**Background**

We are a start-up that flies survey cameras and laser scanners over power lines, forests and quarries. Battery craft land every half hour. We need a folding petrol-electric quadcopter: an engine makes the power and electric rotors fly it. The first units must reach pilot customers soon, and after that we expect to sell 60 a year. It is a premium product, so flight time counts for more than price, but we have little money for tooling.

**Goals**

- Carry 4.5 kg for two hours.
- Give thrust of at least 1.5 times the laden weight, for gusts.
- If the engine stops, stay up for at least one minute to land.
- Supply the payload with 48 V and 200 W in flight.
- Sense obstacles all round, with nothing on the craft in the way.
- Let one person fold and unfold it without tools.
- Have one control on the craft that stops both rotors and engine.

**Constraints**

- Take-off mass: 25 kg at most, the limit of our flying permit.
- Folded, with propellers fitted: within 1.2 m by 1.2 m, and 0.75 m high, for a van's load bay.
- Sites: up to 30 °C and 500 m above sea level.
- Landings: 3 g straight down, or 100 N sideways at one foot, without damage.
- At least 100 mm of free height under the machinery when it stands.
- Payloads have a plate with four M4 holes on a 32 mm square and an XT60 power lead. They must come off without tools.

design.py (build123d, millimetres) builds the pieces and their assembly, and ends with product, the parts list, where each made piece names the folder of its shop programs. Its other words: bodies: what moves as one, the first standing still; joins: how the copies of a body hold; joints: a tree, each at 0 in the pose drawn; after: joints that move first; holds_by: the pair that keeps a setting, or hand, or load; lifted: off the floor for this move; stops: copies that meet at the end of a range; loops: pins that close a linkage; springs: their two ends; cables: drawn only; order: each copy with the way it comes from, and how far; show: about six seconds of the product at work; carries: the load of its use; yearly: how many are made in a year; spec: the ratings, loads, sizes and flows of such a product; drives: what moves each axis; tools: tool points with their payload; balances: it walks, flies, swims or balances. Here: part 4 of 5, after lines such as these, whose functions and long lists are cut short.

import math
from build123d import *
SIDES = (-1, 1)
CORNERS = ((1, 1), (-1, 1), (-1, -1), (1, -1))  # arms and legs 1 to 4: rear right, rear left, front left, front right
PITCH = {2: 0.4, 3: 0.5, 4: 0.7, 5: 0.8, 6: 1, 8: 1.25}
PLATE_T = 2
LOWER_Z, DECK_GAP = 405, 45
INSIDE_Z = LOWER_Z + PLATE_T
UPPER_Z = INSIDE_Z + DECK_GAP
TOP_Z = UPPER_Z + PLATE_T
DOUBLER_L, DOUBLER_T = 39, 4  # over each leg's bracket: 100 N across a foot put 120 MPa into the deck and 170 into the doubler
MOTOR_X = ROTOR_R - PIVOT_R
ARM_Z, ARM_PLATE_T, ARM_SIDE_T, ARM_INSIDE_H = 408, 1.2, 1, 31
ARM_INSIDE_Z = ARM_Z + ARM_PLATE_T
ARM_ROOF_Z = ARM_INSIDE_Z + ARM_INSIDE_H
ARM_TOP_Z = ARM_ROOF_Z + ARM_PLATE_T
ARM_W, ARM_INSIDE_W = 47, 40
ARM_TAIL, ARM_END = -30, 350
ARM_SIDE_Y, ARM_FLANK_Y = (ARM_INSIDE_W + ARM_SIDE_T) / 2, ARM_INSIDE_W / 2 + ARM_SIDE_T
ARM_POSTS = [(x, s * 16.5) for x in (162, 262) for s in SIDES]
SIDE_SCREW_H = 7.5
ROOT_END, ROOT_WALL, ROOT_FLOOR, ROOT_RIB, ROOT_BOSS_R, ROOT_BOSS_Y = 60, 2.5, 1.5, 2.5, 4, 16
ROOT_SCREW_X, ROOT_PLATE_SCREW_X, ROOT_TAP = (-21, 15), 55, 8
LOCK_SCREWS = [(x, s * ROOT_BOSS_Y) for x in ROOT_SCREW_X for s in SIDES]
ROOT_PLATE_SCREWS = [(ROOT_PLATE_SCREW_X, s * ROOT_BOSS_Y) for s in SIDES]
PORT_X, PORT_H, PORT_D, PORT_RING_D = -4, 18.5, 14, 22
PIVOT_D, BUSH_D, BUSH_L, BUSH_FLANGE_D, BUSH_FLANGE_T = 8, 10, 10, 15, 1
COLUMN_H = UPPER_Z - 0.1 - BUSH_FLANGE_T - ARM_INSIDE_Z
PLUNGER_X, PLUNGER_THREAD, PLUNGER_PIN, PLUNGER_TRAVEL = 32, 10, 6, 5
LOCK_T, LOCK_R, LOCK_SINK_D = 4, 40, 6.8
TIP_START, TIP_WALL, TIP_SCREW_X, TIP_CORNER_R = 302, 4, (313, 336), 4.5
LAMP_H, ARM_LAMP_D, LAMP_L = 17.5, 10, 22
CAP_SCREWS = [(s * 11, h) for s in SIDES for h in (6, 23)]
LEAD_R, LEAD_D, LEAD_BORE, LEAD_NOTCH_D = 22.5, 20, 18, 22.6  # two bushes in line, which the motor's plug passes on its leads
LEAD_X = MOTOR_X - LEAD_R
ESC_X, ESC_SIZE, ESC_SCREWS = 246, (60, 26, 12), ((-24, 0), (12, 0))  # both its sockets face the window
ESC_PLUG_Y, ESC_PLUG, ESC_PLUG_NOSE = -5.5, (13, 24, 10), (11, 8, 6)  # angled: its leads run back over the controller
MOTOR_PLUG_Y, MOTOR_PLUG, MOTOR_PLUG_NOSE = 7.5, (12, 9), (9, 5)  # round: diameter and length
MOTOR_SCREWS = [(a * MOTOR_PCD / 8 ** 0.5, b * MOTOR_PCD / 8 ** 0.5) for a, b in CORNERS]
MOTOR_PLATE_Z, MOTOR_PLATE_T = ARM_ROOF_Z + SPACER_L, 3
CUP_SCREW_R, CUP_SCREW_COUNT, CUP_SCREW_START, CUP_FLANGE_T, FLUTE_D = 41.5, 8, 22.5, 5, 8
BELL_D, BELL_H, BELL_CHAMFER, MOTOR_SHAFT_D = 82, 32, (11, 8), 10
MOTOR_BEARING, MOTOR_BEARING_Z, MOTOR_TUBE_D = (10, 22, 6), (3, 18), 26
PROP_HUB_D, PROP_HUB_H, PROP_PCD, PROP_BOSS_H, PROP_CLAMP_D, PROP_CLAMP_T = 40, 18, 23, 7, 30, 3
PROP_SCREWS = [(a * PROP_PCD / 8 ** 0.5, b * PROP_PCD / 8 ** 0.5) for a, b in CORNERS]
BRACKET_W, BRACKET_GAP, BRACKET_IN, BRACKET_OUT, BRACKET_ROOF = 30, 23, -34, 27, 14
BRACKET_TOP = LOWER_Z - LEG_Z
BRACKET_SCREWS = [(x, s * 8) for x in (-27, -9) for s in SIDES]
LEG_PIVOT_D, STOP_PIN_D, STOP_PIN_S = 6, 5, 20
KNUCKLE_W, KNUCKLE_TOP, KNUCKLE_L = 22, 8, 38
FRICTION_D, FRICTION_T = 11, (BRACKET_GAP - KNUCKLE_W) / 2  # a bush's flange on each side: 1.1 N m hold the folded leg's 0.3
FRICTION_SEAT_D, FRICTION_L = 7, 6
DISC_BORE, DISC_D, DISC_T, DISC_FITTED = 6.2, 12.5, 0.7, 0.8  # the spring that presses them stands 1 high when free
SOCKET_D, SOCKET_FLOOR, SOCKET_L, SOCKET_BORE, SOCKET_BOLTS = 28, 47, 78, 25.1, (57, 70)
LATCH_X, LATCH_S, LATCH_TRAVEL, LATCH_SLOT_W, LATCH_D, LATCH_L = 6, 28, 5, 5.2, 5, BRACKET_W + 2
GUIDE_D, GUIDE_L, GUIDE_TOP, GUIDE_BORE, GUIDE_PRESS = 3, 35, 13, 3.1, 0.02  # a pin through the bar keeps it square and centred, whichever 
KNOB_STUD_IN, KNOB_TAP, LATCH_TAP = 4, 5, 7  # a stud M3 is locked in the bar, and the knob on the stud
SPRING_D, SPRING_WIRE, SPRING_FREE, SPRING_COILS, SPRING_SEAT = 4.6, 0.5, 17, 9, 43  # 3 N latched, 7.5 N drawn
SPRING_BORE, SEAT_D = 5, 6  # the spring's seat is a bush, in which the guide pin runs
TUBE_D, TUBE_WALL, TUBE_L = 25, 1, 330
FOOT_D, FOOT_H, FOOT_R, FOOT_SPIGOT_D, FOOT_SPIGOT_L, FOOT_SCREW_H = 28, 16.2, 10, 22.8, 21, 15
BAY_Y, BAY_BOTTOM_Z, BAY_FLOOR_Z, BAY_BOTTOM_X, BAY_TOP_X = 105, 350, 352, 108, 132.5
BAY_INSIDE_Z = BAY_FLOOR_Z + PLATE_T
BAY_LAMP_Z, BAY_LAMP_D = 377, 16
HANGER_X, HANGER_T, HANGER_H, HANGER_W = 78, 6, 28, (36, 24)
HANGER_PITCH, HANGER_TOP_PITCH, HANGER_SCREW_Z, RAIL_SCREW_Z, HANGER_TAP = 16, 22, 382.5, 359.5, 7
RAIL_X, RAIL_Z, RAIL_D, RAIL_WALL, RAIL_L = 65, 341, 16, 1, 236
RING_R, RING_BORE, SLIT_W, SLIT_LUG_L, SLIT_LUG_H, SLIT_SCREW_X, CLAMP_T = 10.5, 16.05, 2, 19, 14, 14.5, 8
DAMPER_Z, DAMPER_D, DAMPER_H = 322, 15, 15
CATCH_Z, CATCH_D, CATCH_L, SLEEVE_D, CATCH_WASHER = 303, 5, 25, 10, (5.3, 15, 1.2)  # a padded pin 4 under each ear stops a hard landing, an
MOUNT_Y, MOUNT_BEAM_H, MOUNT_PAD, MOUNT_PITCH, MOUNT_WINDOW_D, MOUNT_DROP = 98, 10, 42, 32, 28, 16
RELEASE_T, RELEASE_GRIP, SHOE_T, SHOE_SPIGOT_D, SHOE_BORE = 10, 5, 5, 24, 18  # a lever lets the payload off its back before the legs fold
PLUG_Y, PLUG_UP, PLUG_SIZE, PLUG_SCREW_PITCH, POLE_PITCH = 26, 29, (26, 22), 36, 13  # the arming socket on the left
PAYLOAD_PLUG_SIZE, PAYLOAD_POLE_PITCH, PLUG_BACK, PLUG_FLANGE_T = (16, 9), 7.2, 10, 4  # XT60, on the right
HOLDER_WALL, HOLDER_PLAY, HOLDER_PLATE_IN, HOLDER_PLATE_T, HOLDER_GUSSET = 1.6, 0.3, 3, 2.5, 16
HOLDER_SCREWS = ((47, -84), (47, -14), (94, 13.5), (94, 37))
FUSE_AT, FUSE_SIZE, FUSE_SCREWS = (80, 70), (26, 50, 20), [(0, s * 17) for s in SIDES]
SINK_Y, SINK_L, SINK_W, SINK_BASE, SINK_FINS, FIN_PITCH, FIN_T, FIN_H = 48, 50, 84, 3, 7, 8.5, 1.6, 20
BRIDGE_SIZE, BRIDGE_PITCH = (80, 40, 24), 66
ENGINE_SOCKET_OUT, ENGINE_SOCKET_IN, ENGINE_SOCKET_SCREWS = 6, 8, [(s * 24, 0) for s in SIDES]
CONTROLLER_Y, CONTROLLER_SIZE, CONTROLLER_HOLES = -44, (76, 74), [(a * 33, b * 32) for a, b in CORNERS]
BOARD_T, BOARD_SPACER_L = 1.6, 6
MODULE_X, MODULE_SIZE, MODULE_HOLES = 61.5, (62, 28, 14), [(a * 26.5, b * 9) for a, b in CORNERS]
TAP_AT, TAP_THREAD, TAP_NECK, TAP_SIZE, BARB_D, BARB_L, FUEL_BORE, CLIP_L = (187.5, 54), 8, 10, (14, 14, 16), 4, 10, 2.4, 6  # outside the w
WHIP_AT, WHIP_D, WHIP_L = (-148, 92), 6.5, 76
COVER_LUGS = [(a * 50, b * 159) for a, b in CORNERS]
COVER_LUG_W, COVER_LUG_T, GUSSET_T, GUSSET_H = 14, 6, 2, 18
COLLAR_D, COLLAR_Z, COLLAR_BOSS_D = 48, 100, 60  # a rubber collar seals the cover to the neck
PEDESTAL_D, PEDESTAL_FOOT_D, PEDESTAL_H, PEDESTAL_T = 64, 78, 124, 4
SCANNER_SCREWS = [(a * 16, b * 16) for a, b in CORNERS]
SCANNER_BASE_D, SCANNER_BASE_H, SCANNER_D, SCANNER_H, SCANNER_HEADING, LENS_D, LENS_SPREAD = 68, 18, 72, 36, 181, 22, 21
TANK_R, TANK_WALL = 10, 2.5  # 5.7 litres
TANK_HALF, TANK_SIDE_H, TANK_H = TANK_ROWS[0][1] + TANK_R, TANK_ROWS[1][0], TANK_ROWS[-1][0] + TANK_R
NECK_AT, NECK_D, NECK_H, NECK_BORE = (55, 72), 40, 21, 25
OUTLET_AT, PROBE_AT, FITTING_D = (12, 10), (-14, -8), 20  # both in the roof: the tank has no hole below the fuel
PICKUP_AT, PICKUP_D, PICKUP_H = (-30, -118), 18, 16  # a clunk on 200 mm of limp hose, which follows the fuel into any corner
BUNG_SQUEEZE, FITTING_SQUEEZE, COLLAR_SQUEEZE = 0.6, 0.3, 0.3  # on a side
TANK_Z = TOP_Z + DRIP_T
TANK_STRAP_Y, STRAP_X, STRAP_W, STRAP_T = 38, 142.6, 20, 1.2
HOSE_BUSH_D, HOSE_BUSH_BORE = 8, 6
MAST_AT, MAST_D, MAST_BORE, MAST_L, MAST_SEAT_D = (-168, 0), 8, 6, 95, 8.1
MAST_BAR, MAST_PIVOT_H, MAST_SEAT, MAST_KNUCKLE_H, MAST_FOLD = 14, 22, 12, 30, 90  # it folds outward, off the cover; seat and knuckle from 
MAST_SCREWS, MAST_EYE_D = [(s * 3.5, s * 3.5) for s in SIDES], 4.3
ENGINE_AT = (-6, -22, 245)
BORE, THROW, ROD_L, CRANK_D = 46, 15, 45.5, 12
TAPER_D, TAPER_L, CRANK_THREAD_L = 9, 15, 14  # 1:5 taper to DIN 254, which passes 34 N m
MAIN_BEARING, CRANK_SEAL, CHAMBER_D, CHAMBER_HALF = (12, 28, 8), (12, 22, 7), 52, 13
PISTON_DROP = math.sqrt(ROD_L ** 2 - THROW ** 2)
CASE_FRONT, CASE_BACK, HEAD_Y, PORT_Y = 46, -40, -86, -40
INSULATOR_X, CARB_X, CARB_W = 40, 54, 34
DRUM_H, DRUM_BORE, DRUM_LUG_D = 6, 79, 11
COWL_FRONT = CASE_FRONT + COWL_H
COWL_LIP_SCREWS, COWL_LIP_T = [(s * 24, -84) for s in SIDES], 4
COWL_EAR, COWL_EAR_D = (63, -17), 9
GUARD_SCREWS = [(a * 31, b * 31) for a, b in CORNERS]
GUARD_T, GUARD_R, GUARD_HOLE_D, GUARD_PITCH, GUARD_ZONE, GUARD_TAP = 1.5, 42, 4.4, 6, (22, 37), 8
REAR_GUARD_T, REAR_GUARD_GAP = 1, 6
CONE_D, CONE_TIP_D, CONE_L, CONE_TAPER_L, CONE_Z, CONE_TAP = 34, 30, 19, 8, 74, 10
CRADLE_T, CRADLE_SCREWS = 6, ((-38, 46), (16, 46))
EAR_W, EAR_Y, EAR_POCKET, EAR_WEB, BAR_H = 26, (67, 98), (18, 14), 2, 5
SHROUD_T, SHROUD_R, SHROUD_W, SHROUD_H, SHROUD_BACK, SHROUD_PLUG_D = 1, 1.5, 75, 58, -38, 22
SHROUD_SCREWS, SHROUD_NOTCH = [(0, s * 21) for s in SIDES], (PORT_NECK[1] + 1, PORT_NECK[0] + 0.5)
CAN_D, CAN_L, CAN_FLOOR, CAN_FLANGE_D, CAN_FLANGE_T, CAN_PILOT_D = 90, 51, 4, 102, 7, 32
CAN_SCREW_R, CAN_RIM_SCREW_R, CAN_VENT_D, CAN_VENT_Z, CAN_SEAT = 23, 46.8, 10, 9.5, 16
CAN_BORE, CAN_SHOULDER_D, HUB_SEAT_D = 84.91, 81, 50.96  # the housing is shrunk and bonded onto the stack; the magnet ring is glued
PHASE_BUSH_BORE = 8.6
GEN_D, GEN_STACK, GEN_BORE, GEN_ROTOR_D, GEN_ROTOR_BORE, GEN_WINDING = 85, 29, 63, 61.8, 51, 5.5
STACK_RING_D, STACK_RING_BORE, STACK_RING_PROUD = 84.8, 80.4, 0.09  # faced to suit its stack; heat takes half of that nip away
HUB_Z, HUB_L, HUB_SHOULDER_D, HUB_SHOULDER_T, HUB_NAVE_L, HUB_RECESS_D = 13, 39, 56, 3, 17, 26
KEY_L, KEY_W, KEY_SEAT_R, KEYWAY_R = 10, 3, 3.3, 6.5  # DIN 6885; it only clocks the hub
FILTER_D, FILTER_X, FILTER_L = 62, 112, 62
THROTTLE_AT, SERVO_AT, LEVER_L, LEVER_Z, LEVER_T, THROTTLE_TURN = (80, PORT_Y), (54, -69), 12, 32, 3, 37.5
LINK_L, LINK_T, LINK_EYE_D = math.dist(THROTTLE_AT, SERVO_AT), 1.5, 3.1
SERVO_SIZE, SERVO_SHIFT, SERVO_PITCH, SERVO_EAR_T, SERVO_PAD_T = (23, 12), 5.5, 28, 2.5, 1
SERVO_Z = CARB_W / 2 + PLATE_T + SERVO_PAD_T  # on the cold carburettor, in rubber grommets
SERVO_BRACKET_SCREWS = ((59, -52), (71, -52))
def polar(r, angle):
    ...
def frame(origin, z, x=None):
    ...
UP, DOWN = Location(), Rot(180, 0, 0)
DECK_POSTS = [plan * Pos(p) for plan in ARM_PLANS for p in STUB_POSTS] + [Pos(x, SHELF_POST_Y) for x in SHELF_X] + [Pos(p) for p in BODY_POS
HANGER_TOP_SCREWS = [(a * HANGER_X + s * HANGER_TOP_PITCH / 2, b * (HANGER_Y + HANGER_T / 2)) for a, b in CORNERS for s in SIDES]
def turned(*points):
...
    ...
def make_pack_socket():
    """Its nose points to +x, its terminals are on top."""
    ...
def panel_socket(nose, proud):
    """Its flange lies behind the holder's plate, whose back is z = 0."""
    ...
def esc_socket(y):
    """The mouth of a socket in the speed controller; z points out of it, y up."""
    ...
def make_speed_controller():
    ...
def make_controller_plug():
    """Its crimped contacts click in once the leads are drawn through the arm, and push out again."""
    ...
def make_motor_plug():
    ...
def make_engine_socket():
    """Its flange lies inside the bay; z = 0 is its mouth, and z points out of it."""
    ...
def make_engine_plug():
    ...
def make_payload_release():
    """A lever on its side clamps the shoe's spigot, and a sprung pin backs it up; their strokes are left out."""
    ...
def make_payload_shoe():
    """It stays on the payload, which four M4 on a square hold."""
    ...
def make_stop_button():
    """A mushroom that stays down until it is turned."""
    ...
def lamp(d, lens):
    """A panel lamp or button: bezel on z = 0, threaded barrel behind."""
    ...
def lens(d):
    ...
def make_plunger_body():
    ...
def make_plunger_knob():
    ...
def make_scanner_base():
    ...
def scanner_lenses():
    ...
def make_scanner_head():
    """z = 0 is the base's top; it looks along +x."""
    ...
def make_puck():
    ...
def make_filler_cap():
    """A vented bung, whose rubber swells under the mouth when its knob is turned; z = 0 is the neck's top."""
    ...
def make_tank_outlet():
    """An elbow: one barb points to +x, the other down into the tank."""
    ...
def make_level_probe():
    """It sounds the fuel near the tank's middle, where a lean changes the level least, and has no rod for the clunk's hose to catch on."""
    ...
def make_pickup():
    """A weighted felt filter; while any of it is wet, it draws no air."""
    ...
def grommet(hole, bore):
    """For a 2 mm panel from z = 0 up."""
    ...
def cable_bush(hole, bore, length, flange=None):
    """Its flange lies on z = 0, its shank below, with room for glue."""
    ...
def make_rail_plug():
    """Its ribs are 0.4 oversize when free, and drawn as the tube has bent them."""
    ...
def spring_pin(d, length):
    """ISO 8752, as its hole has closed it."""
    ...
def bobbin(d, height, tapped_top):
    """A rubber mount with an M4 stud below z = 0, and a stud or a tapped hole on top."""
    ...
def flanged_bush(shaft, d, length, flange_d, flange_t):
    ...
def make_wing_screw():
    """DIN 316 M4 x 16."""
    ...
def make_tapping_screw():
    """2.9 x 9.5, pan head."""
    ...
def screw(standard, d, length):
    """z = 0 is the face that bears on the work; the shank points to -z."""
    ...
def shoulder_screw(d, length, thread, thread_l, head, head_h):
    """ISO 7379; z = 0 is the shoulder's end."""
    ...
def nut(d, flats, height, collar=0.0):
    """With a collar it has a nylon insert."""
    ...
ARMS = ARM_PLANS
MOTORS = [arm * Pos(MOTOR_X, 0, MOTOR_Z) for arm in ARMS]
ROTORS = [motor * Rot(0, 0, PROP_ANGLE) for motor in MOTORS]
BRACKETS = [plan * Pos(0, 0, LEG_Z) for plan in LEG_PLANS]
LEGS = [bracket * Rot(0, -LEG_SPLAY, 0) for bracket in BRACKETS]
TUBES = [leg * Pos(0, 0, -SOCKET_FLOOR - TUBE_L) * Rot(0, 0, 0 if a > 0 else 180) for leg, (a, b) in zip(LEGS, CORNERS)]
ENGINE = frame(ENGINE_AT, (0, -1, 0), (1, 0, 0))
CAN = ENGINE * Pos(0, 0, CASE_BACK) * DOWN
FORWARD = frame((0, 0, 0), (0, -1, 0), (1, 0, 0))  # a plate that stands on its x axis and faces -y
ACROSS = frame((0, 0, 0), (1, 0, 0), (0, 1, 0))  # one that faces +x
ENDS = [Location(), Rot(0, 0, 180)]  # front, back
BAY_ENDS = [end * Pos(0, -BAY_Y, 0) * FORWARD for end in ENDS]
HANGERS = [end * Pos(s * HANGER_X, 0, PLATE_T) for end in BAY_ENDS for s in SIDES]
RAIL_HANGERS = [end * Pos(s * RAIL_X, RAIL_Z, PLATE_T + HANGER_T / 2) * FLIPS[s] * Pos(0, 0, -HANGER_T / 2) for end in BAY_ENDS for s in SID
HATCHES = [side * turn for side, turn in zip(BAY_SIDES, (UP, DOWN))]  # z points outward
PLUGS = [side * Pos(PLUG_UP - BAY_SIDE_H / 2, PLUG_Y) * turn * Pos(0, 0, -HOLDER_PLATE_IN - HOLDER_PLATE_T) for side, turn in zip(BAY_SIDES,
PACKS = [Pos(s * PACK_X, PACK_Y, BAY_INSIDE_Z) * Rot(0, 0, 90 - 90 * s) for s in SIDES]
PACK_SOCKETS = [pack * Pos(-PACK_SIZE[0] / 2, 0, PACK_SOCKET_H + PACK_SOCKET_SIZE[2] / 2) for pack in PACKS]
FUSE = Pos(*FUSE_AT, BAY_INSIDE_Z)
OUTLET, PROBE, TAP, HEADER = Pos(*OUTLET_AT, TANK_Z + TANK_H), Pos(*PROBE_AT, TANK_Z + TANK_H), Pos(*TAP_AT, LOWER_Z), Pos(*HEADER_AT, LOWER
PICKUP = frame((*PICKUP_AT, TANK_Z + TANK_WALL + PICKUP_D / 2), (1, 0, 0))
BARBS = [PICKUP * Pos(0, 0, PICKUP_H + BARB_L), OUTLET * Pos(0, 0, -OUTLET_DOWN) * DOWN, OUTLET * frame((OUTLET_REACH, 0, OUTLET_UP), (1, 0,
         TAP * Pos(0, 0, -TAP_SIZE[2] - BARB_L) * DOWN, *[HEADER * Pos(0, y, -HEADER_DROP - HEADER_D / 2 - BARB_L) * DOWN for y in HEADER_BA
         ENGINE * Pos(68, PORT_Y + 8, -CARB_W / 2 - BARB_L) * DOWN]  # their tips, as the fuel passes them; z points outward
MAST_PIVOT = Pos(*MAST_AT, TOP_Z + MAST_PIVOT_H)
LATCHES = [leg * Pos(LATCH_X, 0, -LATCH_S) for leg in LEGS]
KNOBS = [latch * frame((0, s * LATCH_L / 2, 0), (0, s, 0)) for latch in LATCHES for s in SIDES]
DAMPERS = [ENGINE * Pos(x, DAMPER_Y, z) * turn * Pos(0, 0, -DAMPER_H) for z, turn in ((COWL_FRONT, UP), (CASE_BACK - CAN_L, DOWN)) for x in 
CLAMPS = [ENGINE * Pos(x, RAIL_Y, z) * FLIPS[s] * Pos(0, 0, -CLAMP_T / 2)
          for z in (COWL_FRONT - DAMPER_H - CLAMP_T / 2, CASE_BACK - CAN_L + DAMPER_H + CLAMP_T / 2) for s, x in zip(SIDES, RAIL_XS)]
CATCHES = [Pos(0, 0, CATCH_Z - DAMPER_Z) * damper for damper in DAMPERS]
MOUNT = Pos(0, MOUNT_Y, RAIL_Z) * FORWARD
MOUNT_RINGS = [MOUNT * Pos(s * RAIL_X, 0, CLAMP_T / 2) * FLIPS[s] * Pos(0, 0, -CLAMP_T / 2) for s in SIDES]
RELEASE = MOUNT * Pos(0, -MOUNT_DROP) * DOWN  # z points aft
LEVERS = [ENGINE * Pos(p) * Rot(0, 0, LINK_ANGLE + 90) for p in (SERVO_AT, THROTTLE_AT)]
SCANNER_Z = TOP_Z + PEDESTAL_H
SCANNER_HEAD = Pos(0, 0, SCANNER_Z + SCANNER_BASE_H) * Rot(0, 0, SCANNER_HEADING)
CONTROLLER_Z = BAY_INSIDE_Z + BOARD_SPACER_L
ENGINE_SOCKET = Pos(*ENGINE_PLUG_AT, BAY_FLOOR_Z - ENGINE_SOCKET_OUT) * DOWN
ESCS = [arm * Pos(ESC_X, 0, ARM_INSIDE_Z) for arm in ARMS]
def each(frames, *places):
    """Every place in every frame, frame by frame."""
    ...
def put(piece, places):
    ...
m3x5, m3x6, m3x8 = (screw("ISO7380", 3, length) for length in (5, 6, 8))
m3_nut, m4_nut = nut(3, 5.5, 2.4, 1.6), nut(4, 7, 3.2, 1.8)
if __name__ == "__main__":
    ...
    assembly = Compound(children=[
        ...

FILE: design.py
        *put(m3_nut, each(HANGERS, *[Pos(s * HANGER_PITCH / 2, z, -PLATE_T) * DOWN for z in (HANGER_SCREW_Z, RAIL_SCREW_Z) for s in SIDES])),  # Hanger nut
        *put(m3x8, [Pos(x, y, INSIDE_Z) for x, y in HANGER_TOP_SCREWS]),  # Bay screw
        BAY_ENDS[0] * Pos(0, BAY_LAMP_Z, PLATE_T) * lamp(BAY_LAMP_D, 16),  # Status lamp-1
        BAY_ENDS[0] * Pos(0, BAY_LAMP_Z, PLATE_T) * lens(16),  # Status lens-1
        BAY_ENDS[1] * Pos(0, BAY_LAMP_Z, PLATE_T) * lamp(BAY_LAMP_D, 12),  # Safety switch-1
        BAY_ENDS[1] * Pos(0, BAY_LAMP_Z, PLATE_T) * make_stop_button(),  # Safety button-1
        *put(nut(BAY_LAMP_D, 19, 2.5), each(BAY_ENDS, Pos(0, BAY_LAMP_Z) * DOWN)),  # Panel nut
        Pos(0, 0, BAY_INSIDE_Z) * make_left_holder(),  # Left holder-1
        Pos(0, 0, BAY_INSIDE_Z) * make_right_holder(),  # Right holder-1
        *put(make_tapping_screw(), [Pos(s * x, y, BAY_FLOOR_Z) * DOWN for s in SIDES for x, y in HOLDER_SCREWS]),  # Holder screw
        PLUGS[0] * panel_socket(PLUG_SIZE, 11),  # Panel plug-1
        PLUGS[1] * panel_socket(PAYLOAD_PLUG_SIZE, 6.5),  # Payload socket-1
        *put(m3x6, each(PLUGS, *[(s * PLUG_SCREW_PITCH / 2, 0, HOLDER_PLATE_T) for s in SIDES])),  # Plug screw
        *put(make_battery_pack(), PACKS),  # Battery pack
        *put(make_pack_socket(), PACK_SOCKETS),  # Pack socket
        FUSE * tapped_case(FUSE_SIZE, FUSE_SCREWS),  # Battery fuse-1
        *put(m3x6, each([FUSE], *[Pos(x, y, -PLATE_T) * DOWN for x, y in FUSE_SCREWS])),  # Fuse screw
        Pos(0, SINK_Y, BAY_INSIDE_Z) * FORWARD * make_heat_sink(),  # Heat sink-1
        Pos(0, SINK_Y, BAY_INSIDE_Z + SINK_BASE) * make_bridge(),  # Rectifier-1
        *put(screw("ISO4762", 4, 18), [Pos(s * BRIDGE_PITCH / 2, SINK_Y, BAY_INSIDE_Z + SINK_BASE + 5) for s in SIDES]),  # Rectifier screw
        *put(m4_nut, [Pos(s * BRIDGE_PITCH / 2, SINK_Y, BAY_FLOOR_Z) * DOWN for s in SIDES]),  # Rectifier nut
        Pos(0, CONTROLLER_Y, CONTROLLER_Z) * make_generator_controller(),  # Generator controller-1
        *put(ring(3.2, 6, BOARD_SPACER_L), [Pos(x, CONTROLLER_Y + y, BAY_INSIDE_Z) for x, y in CONTROLLER_HOLES]),  # Controller spacer
        *put(screw("ISO7380", 3, 14), [Pos(x, CONTROLLER_Y + y, BAY_FLOOR_Z) * DOWN for x, y in CONTROLLER_HOLES]),  # Controller screw
        *put(m3_nut, [Pos(x, CONTROLLER_Y + y, CONTROLLER_Z + BOARD_T) for x, y in CONTROLLER_HOLES]),  # Controller nut
        ENGINE_SOCKET * make_engine_socket(),  # Engine socket-1
        *put(m3x6, each([ENGINE_SOCKET], *[(x, y, -ENGINE_SOCKET_OUT) for x, y in ENGINE_SOCKET_SCREWS])),  # Engine socket screw
        ENGINE_SOCKET * make_engine_plug(),  # Engine plug-1
        *put(make_rail(), [Pos(s * RAIL_X, RAIL_L / 2, RAIL_Z) * FORWARD for s in SIDES]),  # Rail
        *put(make_rail_plug(), [end * Pos(s * RAIL_X, -RAIL_L / 2, RAIL_Z) * FORWARD for end in ENDS for s in SIDES]),  # Rail plug
        *put(make_rail_clamp(), CLAMPS),  # Rail clamp
        MOUNT * make_payload_mount(),  # Payload mount-1
        RELEASE * make_payload_release(),  # Payload release-1
        *put(screw("ISO4762", 4, 12), each([RELEASE], *[(a * MOUNT_PITCH / 2, b * MOUNT_PITCH / 2, RELEASE_GRIP) for a, b in CORNERS])),  # Release screw
        RELEASE * Pos(0, 0, RELEASE_T) * make_payload_shoe(),  # Payload shoe-1
        *put(screw("ISO4762", 3, 14), each(RAIL_HANGERS, frame((SLIT_SCREW_X, -SLIT_LUG_H / 2, HANGER_T / 2), (0, -1, 0))) + each(CLAMPS + MOUNT_RINGS, frame((SLIT_SCREW_X, -SLIT_LUG_H / 2, CLAMP_T / 2), (0, -1, 0)))),  # Clamp screw
        *put(bobbin(DAMPER_D, DAMPER_H, True), DAMPERS),  # Engine damper
        *put(screw("ISO4762", 4, 6), each(DAMPERS, (0, 0, DAMPER_H + EAR_WEB))),  # Damper screw
        *put(shoulder_screw(CATCH_D, CATCH_L, 4, CLAMP_T, 9, 4), CATCHES),  # Catch pin
        *put(ring(CATCH_D, SLEEVE_D, CATCH_L - CATCH_WASHER[2]), CATCHES),  # Catch sleeve
        *put(ring(*CATCH_WASHER), each(CATCHES, (0, 0, CATCH_L - CATCH_WASHER[2]))),  # Catch washer

        ENGINE * make_crankcase(),  # Crankcase-1
        ENGINE * make_cylinder(),  # Cylinder-1
        ENGINE * make_heat_insulator(),  # Heat insulator-1
        ENGINE * make_crankshaft(),  # Crankshaft-1
        ENGINE * make_flywheel(),  # Flywheel-1
        *put(ring(*MAIN_BEARING), each([ENGINE, ENGINE * DOWN], (0, 0, CHAMBER_HALF))),  # Main bearing
        *put(ring(*CRANK_SEAL), each([ENGINE, ENGINE * DOWN], (0, 0, CHAMBER_HALF + MAIN_BEARING[2]))),  # Crank seal
        ENGINE * frame((THROW, 0, 0), (0, 0, 1), (-THROW, -PISTON_DROP, 0)) * make_connecting_rod(),  # Connecting rod-1
        ENGINE * down_cylinder(-PISTON_DROP) * make_piston(),  # Piston-1
        ENGINE * down_cylinder(HEAD_Y) * make_spark_plug(),  # Spark plug-1
        ENGINE * down_cylinder(HEAD_Y) * make_plug_insulator(),  # Plug insulator-1
        ENGINE * make_silencer(),  # Silencer-1
        ENGINE * make_carburettor(),  # Carburettor-1
        LEVERS[1] * make_throttle(),  # Throttle-1
        ENGINE * along_x(FILTER_X) * make_air_filter(),  # Air filter-1
        ENGINE * make_ignition(),  # Ignition-1
        ENGINE * Pos(0, 0, CASE_FRONT) * make_fan_cowl(),  # Fan cowl-1
        *put(m3x8, each([ENGINE], *[(x, y, CASE_FRONT + COWL_LIP_T) for x, y in [*COWL_LIP_SCREWS, COWL_EAR]])),  # Cowl screw
        ENGINE * Pos(0, 0, COWL_FRONT + DRUM_H) * make_fan_guard(),  # Fan guard-1
        *put(screw("ISO4762", 4, 45), each([ENGINE], *[(x, y, COWL_FRONT + DRUM_H + GUARD_T) for x, y in GUARD_SCREWS])),  # Guard screw
        ENGINE * Pos(0, 0, CONE_Z) * make_starter_cone(),  # Starter cone-1
        Pos(ENGINE_AT) * Pos(0, 0, HEAD_Y - SHROUD_T) * make_cylinder_shroud(),  # Cylinder shroud-1
        *put(screw("ISO7380", 4, 6), each([ENGINE], *[frame((x, HEAD_Y - SHROUD_T, z), (0, -1, 0)) for x, z in SHROUD_SCREWS])),  # Shroud screw
        CAN * make_generator_housing(),  # Generator housing-1
        *put(screw("ISO4762", 4, 12), each([CAN], *[(*polar(CAN_SCREW_R, 45 + 90 * k), CAN_FLOOR) for k in range(4)])),  # Housing screw
        CAN * Pos(0, 0, CAN_SEAT) * make_generator_stack(),  # Generator stack-1
        CAN * Pos(0, 0, CAN_SEAT) * make_generator_winding(),  # Generator winding-1
        CAN * Pos(0, 0, CAN_SEAT + GEN_STACK - STACK_RING_PROUD / 2) * make_stack_ring(),  # Stack ring-1
        CAN * frame((0, -CAN_D / 2, CAN_VENT_Z), (0, -1, 0)) * cable_bush(CAN_VENT_D, PHASE_BUSH_BORE, (CAN_D - CAN_SHOULDER_D) / 2),  # Phase bush-1
        CAN * Pos(0, 0, CAN_SEAT) * make_generator_rotor(),  # Generator rotor-1
        CAN * Pos(0, 0, HUB_Z) * make_generator_hub(),  # Generator hub-1
        CAN * frame((KEY_SEAT_R, 0, HUB_Z + TAPER_L / 2), (1, 0, 0), (0, 0, 1)) * make_key(),  # Key-1
        CAN * Pos(0, 0, HUB_Z + HUB_NAVE_L) * ring(8.4, 16, 1.6),  # Hub washer-1
        CAN * Pos(0, 0, HUB_Z + HUB_NAVE_L + 1.6) * nut(8, 13, 6.8, 1.2),  # Hub nut-1
        ENGINE * Pos(0, 0, COWL_FRONT) * make_front_cradle(),  # Front cradle-1
        *put(screw("ISO7380", 4, 14), each([ENGINE], *[(x, y, COWL_FRONT + CRADLE_T) for x, y in CRADLE_SCREWS])),  # Front cradle screw
        ENGINE * Pos(0, 0, CASE_BACK - CAN_L - CRADLE_T) * make_rear_cradle(),  # Rear cradle-1
        *put(ring(3.2, 6, REAR_GUARD_GAP), each([CAN], *[(*polar(CAN_RIM_SCREW_R, 45 + 90 * k), CAN_L + CRADLE_T) for k in range(4)])),  # Guard spacer
        CAN * Pos(0, 0, CAN_L + CRADLE_T + REAR_GUARD_GAP) * make_rear_guard(),  # Rear guard-1
        *put(screw("ISO4762", 3, 20), each([CAN], *[(*polar(CAN_RIM_SCREW_R, 45 + 90 * k), CAN_L + CRADLE_T + REAR_GUARD_GAP + REAR_GUARD_T) for k in range(4)])),  # Rear cradle screw
        ENGINE * Pos(0, 0, CARB_W / 2) * make_servo_bracket(),  # Servo bracket-1
        *put(m3x6, each([ENGINE], *[(x, y, CARB_W / 2 + PLATE_T) for x, y in SERVO_BRACKET_SCREWS])),  # Servo bracket screw
        ENGINE * Pos(*SERVO_AT, SERVO_Z) * make_servo_case(),  # Servo-1
        LEVERS[0] * make_servo_horn(),  # Servo horn-1
        *put(make_servo_grommet(), each([ENGINE], *[(x, y, SERVO_Z) for x, y in servo_screws()])),  # Servo grommet
        *put(screw("ISO4762", 2, 8), each([ENGINE], *[(x, y, SERVO_Z + SERVO_EAR_T + SERVO_PAD_T) for x, y in servo_screws()])),  # Servo screw
        LEVERS[0] * Pos(LEVER_L, 0, LEVER_Z + LEVER_T + 0.1) * Rot(0, 0, -90) * make_throttle_link(),  # Throttle link-1
        *put(shoulder_screw(3, LINK_T + 0.2, 2, LEVER_T, 5, 2), each(LEVERS, (LEVER_L, 0, LEVER_Z + LEVER_T))),  # Link screw

        Pos(0, 0, TOP_Z) * make_drip_tray(),  # Drip tray-1
        Pos(0, 0, TANK_Z) * make_tank(),  # Tank-1
        *put(make_tank_strap(), [Pos(0, s * TANK_STRAP_Y, TOP_Z) * FORWARD for s in SIDES]),  # Tank strap
        Pos(*NECK_AT, TANK_Z + TANK_H + NECK_H) * make_filler_cap(),  # Filler cap-1
        OUTLET * make_tank_outlet(),  # Tank outlet-1
        PROBE * make_level_probe(),  # Level probe-1
        PICKUP * make_pickup(),  # Fuel pickup-1
        *put(ring(BARB_D, 6.4, CLIP_L), each(BARBS, (0, 0, -CLIP_L))),  # Hose clip
        Pos(0, 0, TOP_Z) * make_cover(),  # Cover-1
        *put(screw("ISO4762", 3, 16), [Pos(x, y, TOP_Z + COVER_LUG_T) for x, y in COVER_LUGS]),  # Cover screw

        Pos(*NECK_AT, TOP_Z + COLLAR_Z) * grommet(COLLAR_D, NECK_D - 2 * COLLAR_SQUEEZE),  # Filler collar-1
        Pos(0, 0, SCANNER_Z) * make_scanner_base(),  # Scanner base-1
        SCANNER_HEAD * make_scanner_head(),  # Scanner head-1
        *put(lens(LENS_D), each([SCANNER_HEAD], *scanner_lenses())),  # Scanner lens
        *put(screw("ISO7380", 3, 10), [Pos(x, y, SCANNER_Z - PEDESTAL_T) * DOWN for x, y in SCANNER_SCREWS]),  # Scanner screw
        Pos(*TAP_AT, TOP_Z) * cable_bush(HOSE_BUSH_D, HOSE_BUSH_BORE, PLATE_T),  # Deck bush-1
        Pos(*MAST_AT, TOP_Z) * make_mast_foot(),  # Mast foot-1
        *put(m3x8, each([Pos(*MAST_AT, UPPER_Z)], *[Pos(p) * DOWN for p in MAST_SCREWS])),  # Mast screw
        MAST_PIVOT * make_mast_knuckle(),  # Mast knuckle-1
        MAST_PIVOT * frame((0, MAST_BAR / 2, 0), (0, 1, 0), (1, 0, 0)) * make_wing_screw(),  # Wing screw-1
        MAST_PIVOT * Pos(0, 0, MAST_SEAT) * make_mast(),  # Mast-1
        MAST_PIVOT * Pos(0, 0, MAST_SEAT + MAST_L) * make_puck(),  # Satellite antenna-1

        *put(shoulder_screw(PIVOT_D, 50, 6, 11, 13, 5.5), each(ARMS, (0, 0, LOWER_Z))),  # Arm pivot
        *put(ring(PIVOT_D, 14, 1), each(ARMS, (0, 0, TOP_Z))),  # Pivot shim
        *put(ring(6.4, 12, 1.6), each(ARMS, Pos(0, 0, LOWER_Z) * DOWN)),  # Pivot washer
        *put(nut(6, 10, 5.2, 1.8), each(ARMS, Pos(0, 0, LOWER_Z - 1.6) * DOWN)),  # Pivot nut
        *put(make_plunger_body(), each(ARMS, (PLUNGER_X, 0, TOP_Z))),  # Plunger body
        *put(make_plunger_knob(), each(ARMS, (PLUNGER_X, 0, TOP_Z))),  # Plunger knob
        *put(nut(PLUNGER_THREAD, 16, 5), each(ARMS, Pos(PLUNGER_X, 0, UPPER_Z) * DOWN)),  # Plunger nut
        *put(make_arm_floor(), each(ARMS, (0, 0, ARM_Z))),  # Arm floor
        *put(make_arm_top(), each(ARMS, (0, 0, ARM_ROOF_Z))),  # Arm top
        *put(make_arm_side(), each(ARMS, Pos(0, ARM_FLANK_Y, ARM_INSIDE_Z) * FORWARD)),  # Arm side
        *put(make_ported_side(), each(ARMS, Pos(0, -ARM_INSIDE_W / 2, ARM_INSIDE_Z) * FORWARD)),  # Ported side
        *put(cable_bush(PORT_D, PORT_D - 2, ARM_SIDE_T + ROOT_WALL, PORT_RING_D), each(ARMS, Pos(PORT_X, -ARM_FLANK_Y, ARM_INSIDE_Z + PORT_H) * FORWARD)),  # Port bush
        *put(make_arm_root(), each(ARMS, (0, 0, ARM_INSIDE_Z))),  # Arm root
        *put(flanged_bush(PIVOT_D, BUSH_D, BUSH_L, BUSH_FLANGE_D, BUSH_FLANGE_T), each(ARMS, Pos(0, 0, ARM_Z) * DOWN, (0, 0, ARM_INSIDE_Z + COLUMN_H))),  # Pivot bush
        *put(make_lock_plate(), each(ARMS, (0, 0, ARM_TOP_Z))),  # Lock plate
        *put(screw("ISO10642", 3, 12), each(ARMS, *[(x, y, ARM_TOP_Z + LOCK_T - 0.04) for x, y in LOCK_SCREWS])),  # Lock screw
        *put(make_arm_post(), each(ARMS, *[(x, y, ARM_INSIDE_Z) for x, y in ARM_POSTS])),  # Arm post
        *put(m3x8, each(ARMS, *[Pos(x, y, ARM_Z) * DOWN for x, y in ARM_POSTS + ROOT_PLATE_SCREWS])),  # Arm floor screw
        *put(m3x8, each(ARMS, *[(x, y, ARM_TOP_Z) for x, y in ARM_POSTS + ROOT_PLATE_SCREWS])),  # Arm top screw
        *put(m3x5, each(ARMS, *[frame((x, s * ARM_FLANK_Y, ARM_INSIDE_Z + SIDE_SCREW_H), (0, s, 0)) for s in SIDES for x in ROOT_SCREW_X + TIP_SCREW_X])),  # Arm side screw
        *put(make_arm_tip(), each(ARMS, (MOTOR_X, 0, ARM_INSIDE_Z))),  # Arm tip
        *put(make_end_cap(), each(ARMS, Pos(ARM_END, 0, ARM_INSIDE_Z) * ACROSS)),  # End cap
        *put(m3x6, each(ARMS, *[Pos(ARM_END + PLATE_T, y, ARM_INSIDE_Z + h) * ACROSS for y, h in CAP_SCREWS])),  # End cap screw
        *put(lamp(ARM_LAMP_D, 8), each(ARMS, Pos(ARM_END + PLATE_T, 0, ARM_INSIDE_Z + LAMP_H) * ACROSS)),  # Arm lamp
        *put(lens(8), each(ARMS, Pos(ARM_END + PLATE_T, 0, ARM_INSIDE_Z + LAMP_H) * ACROSS)),  # Arm lens
        *put(nut(ARM_LAMP_D, 13, 2), each(ARMS, Pos(ARM_END - TIP_WALL, 0, ARM_INSIDE_Z + LAMP_H) * ACROSS * DOWN)),  # Lamp nut
        *put(make_speed_controller(), ESCS),  # Speed controller
        *put(m3x5, each(ARMS, *[Pos(ESC_X + x, y, ARM_Z) * DOWN for x, y in ESC_SCREWS])),  # Speed controller screw
        *put(make_controller_plug(), each(ESCS, esc_socket(ESC_PLUG_Y))),  # Controller plug
        *put(make_motor_plug(), each(ESCS, esc_socket(MOTOR_PLUG_Y))),  # Motor plug
        *put(make_motor_spacer(), each(ARMS, *[(MOTOR_X + x, y, ARM_ROOF_Z) for x, y in MOTOR_SCREWS])),  # Motor spacer
        *put(make_motor_plate(), each(ARMS, (MOTOR_X, 0, MOTOR_PLATE_Z))),  # Motor plate
        *put(cable_bush(LEAD_D, LEAD_BORE, MOTOR_PLATE_T), each(ARMS, *[Pos(LEAD_X, 0, z) * DOWN for z in (ARM_ROOF_Z, MOTOR_PLATE_Z)])),  # Lead bush
        *put(make_motor_cup(), each(ARMS, (MOTOR_X, 0, MOTOR_PLATE_Z))),  # Motor cup
        *put(screw("ISO7380", 3, 8), each(ARMS, *[Pos(MOTOR_X, 0, MOTOR_PLATE_Z - CUP_FLANGE_T) * Pos(polar(CUP_SCREW_R, CUP_SCREW_START + 360 / CUP_SCREW_COUNT * k)) * DOWN for k in range(CUP_SCREW_COUNT)])),  # Cup screw
        *put(screw("ISO4762", 4, 40), each(ARMS, *[Pos(MOTOR_X + x, y, ARM_ROOF_Z - TIP_WALL) * DOWN for x, y in MOTOR_SCREWS])),  # Motor screw
        *put(make_motor_base(), MOTORS),  # Motor base
        *put(make_motor_stator(), MOTORS),  # Motor stator
        *put(make_motor_winding(), MOTORS),  # Motor winding
        *put(ring(*MOTOR_BEARING), each(MOTORS, *[(0, 0, z) for z in MOTOR_BEARING_Z])),  # Motor bearing
        *put(make_motor_bell(), ROTORS),  # Motor bell
        *put(make_propeller_hub(), each(ROTORS, (0, 0, BELL_H))),  # Propeller hub
        *put(make_mirrored_propeller(), each(ROTORS[0::2], (0, 0, BELL_H + PROP_HUB_H))),  # Clockwise propeller
        *put(make_propeller(), each(ROTORS[1::2], (0, 0, BELL_H + PROP_HUB_H))),  # Anticlockwise propeller
        *put(make_propeller_clamp(), each(ROTORS, (0, 0, BELL_H + PROP_HUB_H + PROP_BOSS_H))),  # Propeller clamp
        *put(screw("ISO7380", 3, 35), each(ROTORS, *[(x, y, BELL_H + PROP_HUB_H + PROP_BOSS_H + PROP_CLAMP_T) for x, y in PROP_SCREWS])),  # Propeller screw

        *put(make_leg_bracket(), BRACKETS),  # Leg bracket
        *put(screw("ISO7380", 4, 12), each(BRACKETS, *[(x, y, BRACKET_TOP + PLATE_T + DOUBLER_T) for x, y in BRACKET_SCREWS])),  # Bracket screw
        *put(spring_pin(STOP_PIN_D, BRACKET_W), each(LEGS, Pos((KNUCKLE_W + STOP_PIN_D) / 2, BRACKET_W / 2, -STOP_PIN_S) * FORWARD)),  # Stop pin
        *put(shoulder_screw(LEG_PIVOT_D, BRACKET_W, 5, 9.5, 10, 4.5), each(BRACKETS, Pos(0, BRACKET_W / 2 - DISC_FITTED, 0) * FORWARD)),  # Leg pivot
        *put(turned((DISC_D / 2, 0), (DISC_D / 2, DISC_T), (DISC_BORE / 2, DISC_FITTED), (DISC_BORE / 2, DISC_FITTED - DISC_T)), each(BRACKETS, Pos(0, -BRACKET_W / 2, 0) * FORWARD)),  # Disc spring
        *put(flanged_bush(LEG_PIVOT_D, FRICTION_SEAT_D, FRICTION_L, FRICTION_D, FRICTION_T), each(BRACKETS, *[frame((0, s * KNUCKLE_W / 2, 0), (0, s, 0)) for s in SIDES])),  # Friction washer
        *put(ring(5.3, 10, 1), each(BRACKETS, Pos(0, BRACKET_W / 2, 0) * FORWARD * DOWN)),  # Leg pivot washer
        *put(nut(5, 8, 4.7, 1.5), each(BRACKETS, Pos(0, BRACKET_W / 2 + 1, 0) * FORWARD * DOWN)),  # Leg pivot nut
        *put(make_leg_socket(), LEGS),  # Leg socket
        *put(make_latch_bar(), each(LATCHES, Pos(0, LATCH_L / 2, 0) * FORWARD)),  # Latch bar
        *put(turned((0, 0), (GUIDE_D / 2 - 0.3, 0), (GUIDE_D / 2, 0.3), (GUIDE_D / 2, GUIDE_L - 0.3), (GUIDE_D / 2 - 0.3, GUIDE_L), (0, GUIDE_L)), each(LEGS, (LATCH_X, 0, -GUIDE_TOP - GUIDE_L))),  # Guide pin
        *put(make_latch_knob(), KNOBS),  # Latch knob
        *put(screw("ISO4026", 3, 10), each(KNOBS, (0, 0, KNOB_STUD_IN))),  # Knob stud
        *put(make_latch_spring(), each(LEGS, (LATCH_X, 0, -SPRING_SEAT))),  # Latch spring
        *put(ring(GUIDE_D + 0.04, SEAT_D + 0.03, SOCKET_FLOOR - SPRING_SEAT), each(LEGS, (LATCH_X, 0, -SOCKET_FLOOR))),  # Spring seat
        *put(make_leg_tube(), TUBES),  # Leg tube
        *put(make_tube_core(), each(TUBES, (0, 0, TUBE_L))),  # Tube core
        *put(screw("ISO7380", 3, 35), each(TUBES, *[Pos(0, -SOCKET_D / 2, z) * FORWARD for z, through in tube_holes() if through])),  # Tube bolt
        *put(m3_nut, each(TUBES, *[Pos(0, SOCKET_D / 2, z) * FORWARD * DOWN for z, through in tube_holes() if through])),  # Tube nut
        *put(make_foot(), TUBES),  # Foot
        *put(m3x6, each(TUBES, Pos(0, -TUBE_D / 2, FOOT_SCREW_H) * FORWARD)),  # Foot screw
    ])

# ---------------------------------------------------------------- the product

def point(place, p=(0, 0, 0)):
    return [round(c, 3) for c in (place * Pos(p)).position]


def way(place, v):
    return [round(c, 5) for c in (place * Pos(v)).position - place.position]


def names(name, first, last=None):
    return [f"{name}-{n}" for n in range(first, (last or first) + 1)]


def share(k, *kinds):
    """The copies that belong to arm, leg or end k; a kind is a name, or a name and how many each has."""
    return [c for kind in kinds for name, n in [(kind, 1) if isinstance(kind, str) else kind] for c in names(name, (k - 1) * n + 1, k * n)]


def fit(copies, side=(0, 0, 1), travel=40, place=UP, **more):
    return {"put": [copies] if isinstance(copies, str) else copies, "from": way(place, side), "travel": travel, **more}


def along(copies, place, *moves, **more):
    """A way in with several straight moves, from the place outward."""
    return {"put": copies, "path": [way(place, move) for move in moves], **more}


def made(folder, material, finish, **more):
    return {"folder": folder, "material": material, "finish": finish, **more}


def bought(name, finish, material, grams, threads=(), **more):
    return {"bought": name, "finish": finish, "material": material, "grams": grams, **({"threads": list(threads)} if threads else {}), **more}


def thread(d, depth, mouth=UP, male=False, pitch=None):
    return {"male": male, "d": d, "pitch": pitch or PITCH[d], "from": point(mouth), "to": point(mouth, (0, 0, -depth))}


FOUR = (1, 2, 3, 4)
X, Y, Z = (1, 0, 0), (0, 1, 0), (0, 0, 1)
BACK_X, BACK_Y, BELOW = (-1, 0, 0), (0, -1, 0), (0, 0, -1)
AL6061, AL6063, AL7075, AL5052 = "aluminium 6061-T6", "aluminium 6063-T6", "aluminium 7075-T6", "aluminium 5052-H32"
LAMINATE, STAINLESS, BRASS, ACETAL = "phenolic laminate", "stainless steel 303", "brass C260", "acetal (POM)"
BRIGHT, BLACK, CARBON, BLUE = "aluminium", "#202022 anodised", "#2b2a29 plastic", "#1420d2 plastic"
# With 4.5 kg aboard and 5 litres the craft weighs 24.1 kg and hovers on 2.7 kW; a rotor then gives 59 N of its 95. The full tank is for lighter loads.
ENGINE_UNIT = "two-stroke petrol engine 50 cc 3.7 kW at 13000 rpm with flywheel magneto, carburettor, filter and silencer"
GENERATOR_UNIT = "frameless permanent-magnet generator 85 x 29, 50 V 3.3 kW at 12000 to 13000 rpm, class H"
MOTOR_UNIT = "brushless outrunner motor 82 mm KV100 48 V 1500 W"
SCANNER_UNIT = "360 degree laser scanner 5 V 2.5 W with its own motor"
SERVO_UNIT = "metal-cased brushless micro servo 5 V 0.35 N m, 85 C, with rubber grommets"
PLUNGER_UNIT, TAP_UNIT = "short spring indexing plunger for thin sheet, M10x1, pin 6, travel 5", "bulkhead fuel tap M8x1 with two barbs for 3 mm hose"
ARM_LAMP_UNIT, STATUS_UNIT, SWITCH_UNIT = "LED panel lamp 10 mm 12 V 0.5 W", "LED panel lamp 16 mm 5 V 0.1 W", "latching mushroom stop button 16 mm, two changeover contacts"
RELEASE_UNIT = "gimbal quick release 42 x 42 with lever and safety pin, 20 kg"
ENGINE_COPIES = [*share(1, "Crankcase", "Cylinder", "Heat insulator", "Crankshaft", "Flywheel", ("Main bearing", 2), ("Crank seal", 2), "Connecting rod", "Piston", "Spark plug",
                        "Plug insulator", "Silencer", "Carburettor", "Throttle", "Air filter", "Ignition")]
MODULE_NAMES = ("Avionics converter", "Lamp converter", "Receiver", "Radio")
HOLDERS = ("Left holder-1", "Right holder-1")
MODULE_THREADS = [thread(3, 6, Pos(p) * DOWN) for p in MODULE_HOLES]
PLUG_THREADS = [thread(3, PLUG_FLANGE_T, Pos(s * PLUG_SCREW_PITCH / 2, 0)) for s in SIDES]
SMA_THREAD = thread(WHIP_D - 0.15, 8, DOWN, True, 0.7)
LEVER_THREAD = thread(2, LEVER_T, Pos(LEVER_L, 0, LEVER_Z + LEVER_T))
STANDARD_PARTS = {  # every screw that has no lock nut is set with medium thread locker; in the cylinder, the crankcase and the generator's housing, with one that is good to 230 C
    "ISO7380 M3x5": ("Arm side screw", "Speed controller screw"),
    "ISO7380 M3x6": ("Fuse screw", "Shelf screw", "Module screw", "Plug screw", "Servo bracket screw", "End cap screw", "Foot screw", "Arm plug screw", "Header screw",
                     "Engine socket screw"),
    "ISO7380 M3x8": ("Lower deck screw", "Upper deck screw", "Bay screw", "Cowl screw", "Arm floor screw", "Arm top screw", "Cup screw", "Hatch bar screw", "Mast screw"),
    "ISO7380 M3x10": ("Cheek screw", "Scanner screw"), "ISO7380 M3x14": ("Hanger screw", "Controller screw"), "ISO7380 M3x16": ("Power board screw",),
    "ISO7380 M3x35": ("Propeller screw", "Tube bolt"), "ISO7380 M4x6": ("Shroud screw",), "ISO7380 M4x12": ("Bracket screw",),
    "ISO7380 M4x10": ("Stop post screw",), "ISO7380 M4x14": ("Front cradle screw",),
    "ISO4762 M2x8": ("Servo screw",), "ISO4762 M3x6": ("Block screw",), "ISO4762 M3x16": ("Cover screw",),
    "ISO4762 M3x14": ("Clamp screw",), "ISO4762 M3x20": ("Rear cradle screw",),
    "ISO4762 M4x6": ("Damper screw",), "ISO4762 M4x12": ("Housing screw", "Release screw"), "ISO4762 M4x18": ("Rectifier screw",),
    "ISO4762 M4x40": ("Motor screw",), "ISO4762 M4x45": ("Guard screw",), "ISO10642 M3x12": ("Lock screw",), "ISO4026 M3x10": ("Knob stud",),
    "TAPPING 2.9x9.5": ("Holder screw",), "ISO2338 3x35": ("Guide pin",),
    "ISO10511 M3": ("Hanger nut", "Controller nut", "Power board nut", "Tube nut"), "ISO10511 M4": ("Tray nut", "Rectifier nut"), "ISO7040 M5": ("Leg pivot nut",),
    "ISO7040 M6": ("Pivot nut",), "ISO4032 M3": ("Cheek nut",),
    "ISO7089 M5": ("Leg pivot washer",), "ISO7089 M6": ("Pivot washer",), "ISO7089 M8": ("Hub washer",)}


def leg_steps(k):
    leg, tube, bracket = LEGS[k - 1], TUBES[k - 1], BRACKETS[k - 1]
    return [{"group": f"leg {k}", "steps": [
                {"put": share(k, "Leg socket")}, fit(share(k, "Latch bar"), Y, 40, leg), fit(share(k, "Guide pin"), BELOW, 70, leg),
                fit(share(k, "Latch spring"), BELOW, 55, leg), fit(share(k, "Spring seat"), BELOW, 45, leg),
                *[fit(c, (0, s, 0), 10, leg) for kind in ("Knob stud", "Latch knob", "Friction washer") for s, c in zip(SIDES, share(k, (kind, 2)))],
                fit(share(k, "Tube core"), BELOW, 40, leg), fit(share(k, "Leg tube"), BELOW, 40, leg), fit(share(k, ("Tube bolt", 2)), BACK_Y, 40, tube), fit(share(k, ("Tube nut", 2)), Y, 12, tube),
                fit(share(k, "Foot"), BELOW, 25, leg), fit(share(k, "Foot screw"), BACK_Y, 10, tube)]},
            {"group": f"landing gear {k}", "steps": [
                {"put": share(k, "Leg bracket")}, fit(share(k, "Stop pin"), Y, 35, bracket), fit(f"@leg {k}", BELOW, 60, leg),
                fit(share(k, "Disc spring"), BACK_Y, 5, bracket), fit(share(k, "Leg pivot"), BACK_Y, 45, bracket),
                fit(share(k, "Leg pivot washer"), Y, 12, bracket), fit(share(k, "Leg pivot nut"), Y, 12, bracket)]},
            fit(f"@landing gear {k}", BELOW, 20), fit(share(k, ("Bracket screw", 4)), Z, 12)]


def arm_steps(k):
    arm, floor_screws, side_screws = ARMS[k - 1], share(k, ("Arm floor screw", 6)), share(k, ("Arm side screw", 8))
    return [{"group": f"tip {k}", "steps": [
                {"put": share(k, "Arm tip")}, fit(share(k, "End cap"), X, 10, arm), fit(share(k, ("End cap screw", 4)), X, 10, arm),
                fit(share(k, "Arm lamp", "Arm lens"), X, 25, arm), fit(share(k, "Lamp nut"), BACK_X, 50, arm)]},
            {"group": f"mount {k}", "steps": [
                {"put": share(k, "Motor plate")}, fit(f"Lead bush-{2 * k}", BELOW, 10), fit(share(k, "Motor cup"), BELOW, 10),
                fit(share(k, ("Cup screw", CUP_SCREW_COUNT)), BELOW, 40)]},
            {"group": f"arm {k}", "steps": [
                {"put": share(k, "Arm floor")}, fit(share(k, "Arm root", ("Arm post", 4)), Z, 10), fit(floor_screws, BELOW, 12),
                fit(f"Pivot bush-{2 * k - 1}", BELOW, 15), fit(share(k, "Arm side", "Ported side"), Z, 45), fit(f"@tip {k}", X, 55, arm),
                fit(side_screws[:4], BACK_Y, 10, arm), fit(side_screws[4:], Y, 10, arm), fit(share(k, "Arm top"), Z, 20), fit(share(k, ("Arm top screw", 6)), Z, 12),
                fit(share(k, "Port bush"), BACK_Y, 8, arm), fit(share(k, "Lock plate"), Z, 15), fit(share(k, ("Lock screw", 4)), Z, 20), fit(f"Pivot bush-{2 * k}", Z, 15),
                fit(f"Lead bush-{2 * k - 1}", BELOW, 45), fit(share(k, ("Motor spacer", 4)), Z, 10), fit(f"@mount {k}", Z, 40),
                along(share(k, "Speed controller"), arm, (65, 0, 0), (0, 0, -20)), fit(share(k, ("Speed controller screw", 2)), BELOW, 8),
                along(share(k, "Controller plug"), arm, (12, 0, 0), (0, 0, -30)),
                along(share(k, "Motor plug"), arm, (23, 0, 0), (0, -MOTOR_PLUG_Y, 0), (0, 0, 70)),  # it comes down through both bushes on the motor's leads
                fit(share(k, "Motor base", "Motor stator", "Motor winding", ("Motor bearing", 2), "Motor bell"), Z, 10), fit(share(k, ("Motor screw", 4)), BELOW, 75)]},
            along([f"@arm {k}"], arm, (8, 0, 0), (0, -90, 0), aside={f"Plunger knob-{k}": [0, 0, PLUNGER_TRAVEL]}),
            fit(share(k, "Pivot shim"), Z, 10), fit(share(k, "Arm pivot"), Z, 65), fit(share(k, "Pivot washer"), BELOW, 15), fit(share(k, "Pivot nut"), BELOW, 15)]


def end_steps(k):
    """An end wall of the body with its two modules, and an end of the bay with its hangers and its lamp or button."""
    end, modules = ENDS[k - 1], [f"{name}-1" for name in MODULE_NAMES[2 * k - 2:2 * k]]
    return [{"group": f"wall {k}", "steps": [{"put": share(k, "End wall")}, fit(modules, Y, 10, end), fit(share(k, ("Module screw", 8)), BACK_Y, 10, end)]},
            fit(f"@wall {k}", Z, 55),
            {"group": f"bay end {k}", "steps": [
                {"put": share(k, "Bay end")}, fit(share(k, ("Bay hanger", 2), ("Rail hanger", 2)), BACK_Y, 10, end), fit(share(k, ("Hanger screw", 8)), BACK_Y, 20, end),
                fit(share(k, ("Hanger nut", 8)), Y, 10, end), fit((["Status lamp-1", "Status lens-1"], ["Safety switch-1", "Safety button-1"])[k - 1], BACK_Y, 25, end),
                fit(share(k, "Panel nut"), Y, 25, end), fit(share(k, ("Hatch bar", 2)), Y, 10, end), fit(share(k, ("Hatch bar screw", 4)), BACK_Y, 12, end)]},
            {"group": f"holder {k}", "steps": [
                {"put": [HOLDERS[k - 1]]}, fit(share(k, "Pack socket"), X, 60, PACKS[k - 1]), fit(("Panel plug-1", "Payload socket-1")[k - 1], BELOW, 22, PLUGS[k - 1]),
                fit(share(k, ("Plug screw", 2)), Z, 10, PLUGS[k - 1])]},
            {"group": f"bay side {k}", "steps": [
                {"put": share(k, "Bay side")}, fit(share(k, "Pack pad"), BELOW, 5, HATCHES[k - 1]), fit(share(k, ("Hatch screw", 2)), Z, 12, HATCHES[k - 1])]}]


BAY_STEPS = [
    {"put": ["Bay floor-1"]}, fit(["Heat sink-1", "Engine socket-1", *names("Controller spacer", 1, 4), "Battery fuse-1"], Z, 30),
    fit(share(1, ("Fuse screw", 2), ("Engine socket screw", 2)), BELOW, 10), fit(["Rectifier-1", "Generator controller-1"]), fit(names("Rectifier screw", 1, 2)),
    fit(names("Rectifier nut", 1, 2), BELOW, 25), fit(names("Controller screw", 1, 4), BELOW, 20), fit(names("Controller nut", 1, 4), Z, 10),
    fit("@holder 1"), fit("@holder 2"), fit(names("Holder screw", 1, 8), BELOW, 12), fit("@bay end 1", BACK_Y, 30), fit("@bay end 2", Y, 30)]
PACK_STEPS = [  # last, the way the operator changes them
    *[fit(share(k, "Battery pack"), X, 110, pack) for k, pack in zip((1, 2), PACKS)], *[fit(f"@bay side {k}", Z, 16, hatch) for k, hatch in zip((1, 2), HATCHES)]]
GENERATOR_STEPS = [
    {"put": ENGINE_COPIES},
    {"group": "servo", "steps": [{"put": ["Servo bracket-1"]}, fit(share(1, "Servo", "Servo horn", ("Servo grommet", 2)), Z, 20, ENGINE), fit(names("Servo screw", 1, 2), Z, 20, ENGINE)]},
    fit("@servo", BACK_Y, 70, ENGINE), fit(names("Servo bracket screw", 1, 2), Z, 10, ENGINE), fit("Throttle link-1", Z, 5, ENGINE), fit(names("Link screw", 1, 2), Z, 6, ENGINE),
    fit("Cylinder shroud-1", BELOW, 70), fit(names("Shroud screw", 1, 2), BELOW, 10), fit("Fan cowl-1", Z, 45, ENGINE), fit(names("Cowl screw", 1, 3), Z, 40, ENGINE),
    fit("Starter cone-1", Z, 15, ENGINE), fit("Fan guard-1", Z, 20, ENGINE), fit(names("Guard screw", 1, 4), Z, 50, ENGINE), fit("Key-1", X, 10, CAN),
    {"group": "stator", "steps": [{"put": ["Generator housing-1"]}, fit(["Generator stack-1", "Generator winding-1"], Z, 45, CAN), fit("Stack ring-1", Z, 10, CAN), fit("Phase bush-1", Z, 8)]},
    fit("@stator", Z, 55, CAN), fit(names("Housing screw", 1, 4), Z, 60, CAN),
    {"group": "magnets", "steps": [{"put": ["Generator hub-1"]}, fit("Generator rotor-1", Z, 35, CAN)]},
    fit("@magnets", Z, 45, CAN), fit("Hub washer-1", Z, 20, CAN), fit("Hub nut-1", Z, 20, CAN),
    fit("Front cradle-1", Z, 20, ENGINE), fit(names("Front cradle screw", 1, 2), Z, 20, ENGINE), fit("Rear cradle-1", Z, 10, CAN),
    fit(names("Guard spacer", 1, 4), Z, 10, CAN), fit("Rear guard-1", Z, 10, CAN), fit(names("Rear cradle screw", 1, 4), Z, 24, CAN), fit("Hose clip-8", Z, 8, BARBS[7]),
    *[s for k in FOUR for s in ({"group": f"hanger {k}", "steps": [{"put": share(k, "Rail clamp")}, fit(share(k, "Engine damper"), Z, 12, DAMPERS[k - 1])]},
                                fit(f"@hanger {k}", Z, 40), fit(share(k, "Damper screw"), Z, 12, DAMPERS[k - 1]),
                                {"group": f"catch {k}", "steps": [{"put": share(k, "Catch pin")}, *[fit(share(k, c), BELOW, 35, CATCHES[k - 1]) for c in ("Catch washer", "Catch sleeve")]]},
                                fit(f"@catch {k}", Z, 40, CATCHES[k - 1]))]]
ORDER = [
    {"put": ["Lower deck-1"]}, fit([*names("Deck post", 1, len(DECK_POSTS)), *names("Stop post", 1, 4)], Z, 10),
    fit([*names("Lower deck screw", 1, len(DECK_POSTS)), *names("Stop post screw", 1, 4)], BELOW, 12),
    fit(share(1, ("Stop buffer", 4), ("Right doubler", 2), ("Left doubler", 2)), Z, 50), *[s for k in FOUR for s in leg_steps(k)],
    fit([*names("Power board spacer", 1, 4), *names("Tray damper", 1, 4), *names("Arm plug", 1, 4), "Lamp block-1"], Z, 55),
    fit(["Fuel tap-1", "Tap lever-1"], BELOW, 25), fit("Tap nut-1", Z, 20), fit("Hose clip-4", Z, 8), fit("Hose clip-5", BELOW, 8),
    fit("Header tank-1", BELOW, 20), fit(names("Header screw", 1, 2), Z, 10), fit(names("Hose clip", 6, 7), BELOW, 8),
    fit(names("Tray nut", 1, 4), BELOW, 12), fit(share(1, ("Block screw", 4), ("Arm plug screw", 8), ("Power board screw", 4)), BELOW, 20),
    {"group": "power board", "steps": [{"put": ["Power board-1"]}, fit(share(1, ("Bus socket", 2), "Feed socket"), Z, 10)]},
    fit("@power board", Z, 50), fit("Autopilot tray-1", Z, 50), fit([*names("Power board nut", 1, 4), *names("Tray nut", 5, 8), "Autopilot-1"]),
    fit(["Whip antenna-1", "Receiver antenna-1"], BELOW, 12), fit(names("Whip nut", 1, 2), Z, 10),
    *[s for k in (1, 2) for s in end_steps(k)], fit([*names("Side wall", 1, 2), *names("Stub plate", 1, 8)], Z, 55), fit(names("Stub bulkhead", 1, 4), Z, 55),
    {"group": "bay", "steps": BAY_STEPS}, fit("@bay", BELOW, 80), fit(names("Bay screw", 1, 8), Z, 55), fit(share(1, ("Bus plug", 2), "Feed plug"), Z, 15),
    {"group": "upper deck", "steps": [{"put": ["Upper deck-1"]}, fit([*names("Rivet nut", 1, 4), *names("Deck socket", 1, 3), "Deck bush-1", "Mast foot-1"], Z, 12),
                                      fit([*names("Socket nut", 1, 3), *names("Mast screw", 1, 2)], BELOW, 12),
                                      *[fit(share(k, "Plunger body", "Plunger knob"), Z, 15) for k in FOUR], fit(names("Plunger nut", 1, 4), BELOW, 15)]},
    fit("@upper deck", Z, 20), fit([*names("Upper deck screw", 1, len(DECK_POSTS)), *names("Stop post screw", 5, 8)], Z, 12),
    {"group": "shelf", "steps": [{"put": ["Shelf cheek-1"]}, fit(names("Shelf rod", 1, 2), X, 10), fit(names("Shelf screw", 1, 2), BACK_X, 10),
                                 fit("Shelf cheek-2", X, 10), fit(names("Shelf screw", 3, 4), X, 10)]},
    fit("@shelf", Z, 10), fit(names("Cheek nut", 1, 2), X, 10), fit(names("Cheek screw", 1, 2), BELOW, 12), *[s for k in FOUR for s in arm_steps(k)],
    {"group": "generator set", "steps": GENERATOR_STEPS}, fit("@generator set", BELOW, 60), fit("Payload mount-1", BELOW, 60),
    fit(names("Rail", 1, 2), BACK_Y, RAIL_L + 10), fit(names("Clamp screw", 1, 10), BELOW, 20),
    fit(names("Rail plug", 1, 2), BACK_Y, 12), fit(names("Rail plug", 3, 4), Y, 12), along(["Engine plug-1"], UP, (0, 0, -24), (130, 0, 0)),
    fit("Payload release-1", Z, 15, RELEASE), fit(names("Release screw", 1, 4), Z, 20, RELEASE), fit("Payload shoe-1", Z, 15, RELEASE),

    {"group": "tank", "steps": [
        {"put": ["Tank-1"]},
        {"group": "pickup", "steps": [{"put": ["Fuel pickup-1"]}, fit("Hose clip-1", Z, 8, PICKUP)]},
        along(["@pickup"], UP, (0, 0, 6), (OUTLET_AT[0] - PICKUP_AT[0] + PICKUP_D / 2, OUTLET_AT[1] - PICKUP_AT[1], 0), (0, 0, 95),
              turn={"at": [*PICKUP_AT, TANK_Z + TANK_WALL], "axis": Y, "angle": -90}),  # it drops in on its hose through the outlet's hole
        {"group": "outlet", "steps": [{"put": ["Tank outlet-1"]}, fit("Hose clip-2", BELOW, 8), fit("Hose clip-3", X, 8)]}, fit("@outlet", Z, 20),
        fit("Level probe-1", Z, 20), fit("Filler cap-1", Z, 20)]},
    fit("Drip tray-1", Z, 20), fit("@tank", Z, 25), {"put": names("Tank strap", 1, 2), "in_place": "threaded"},
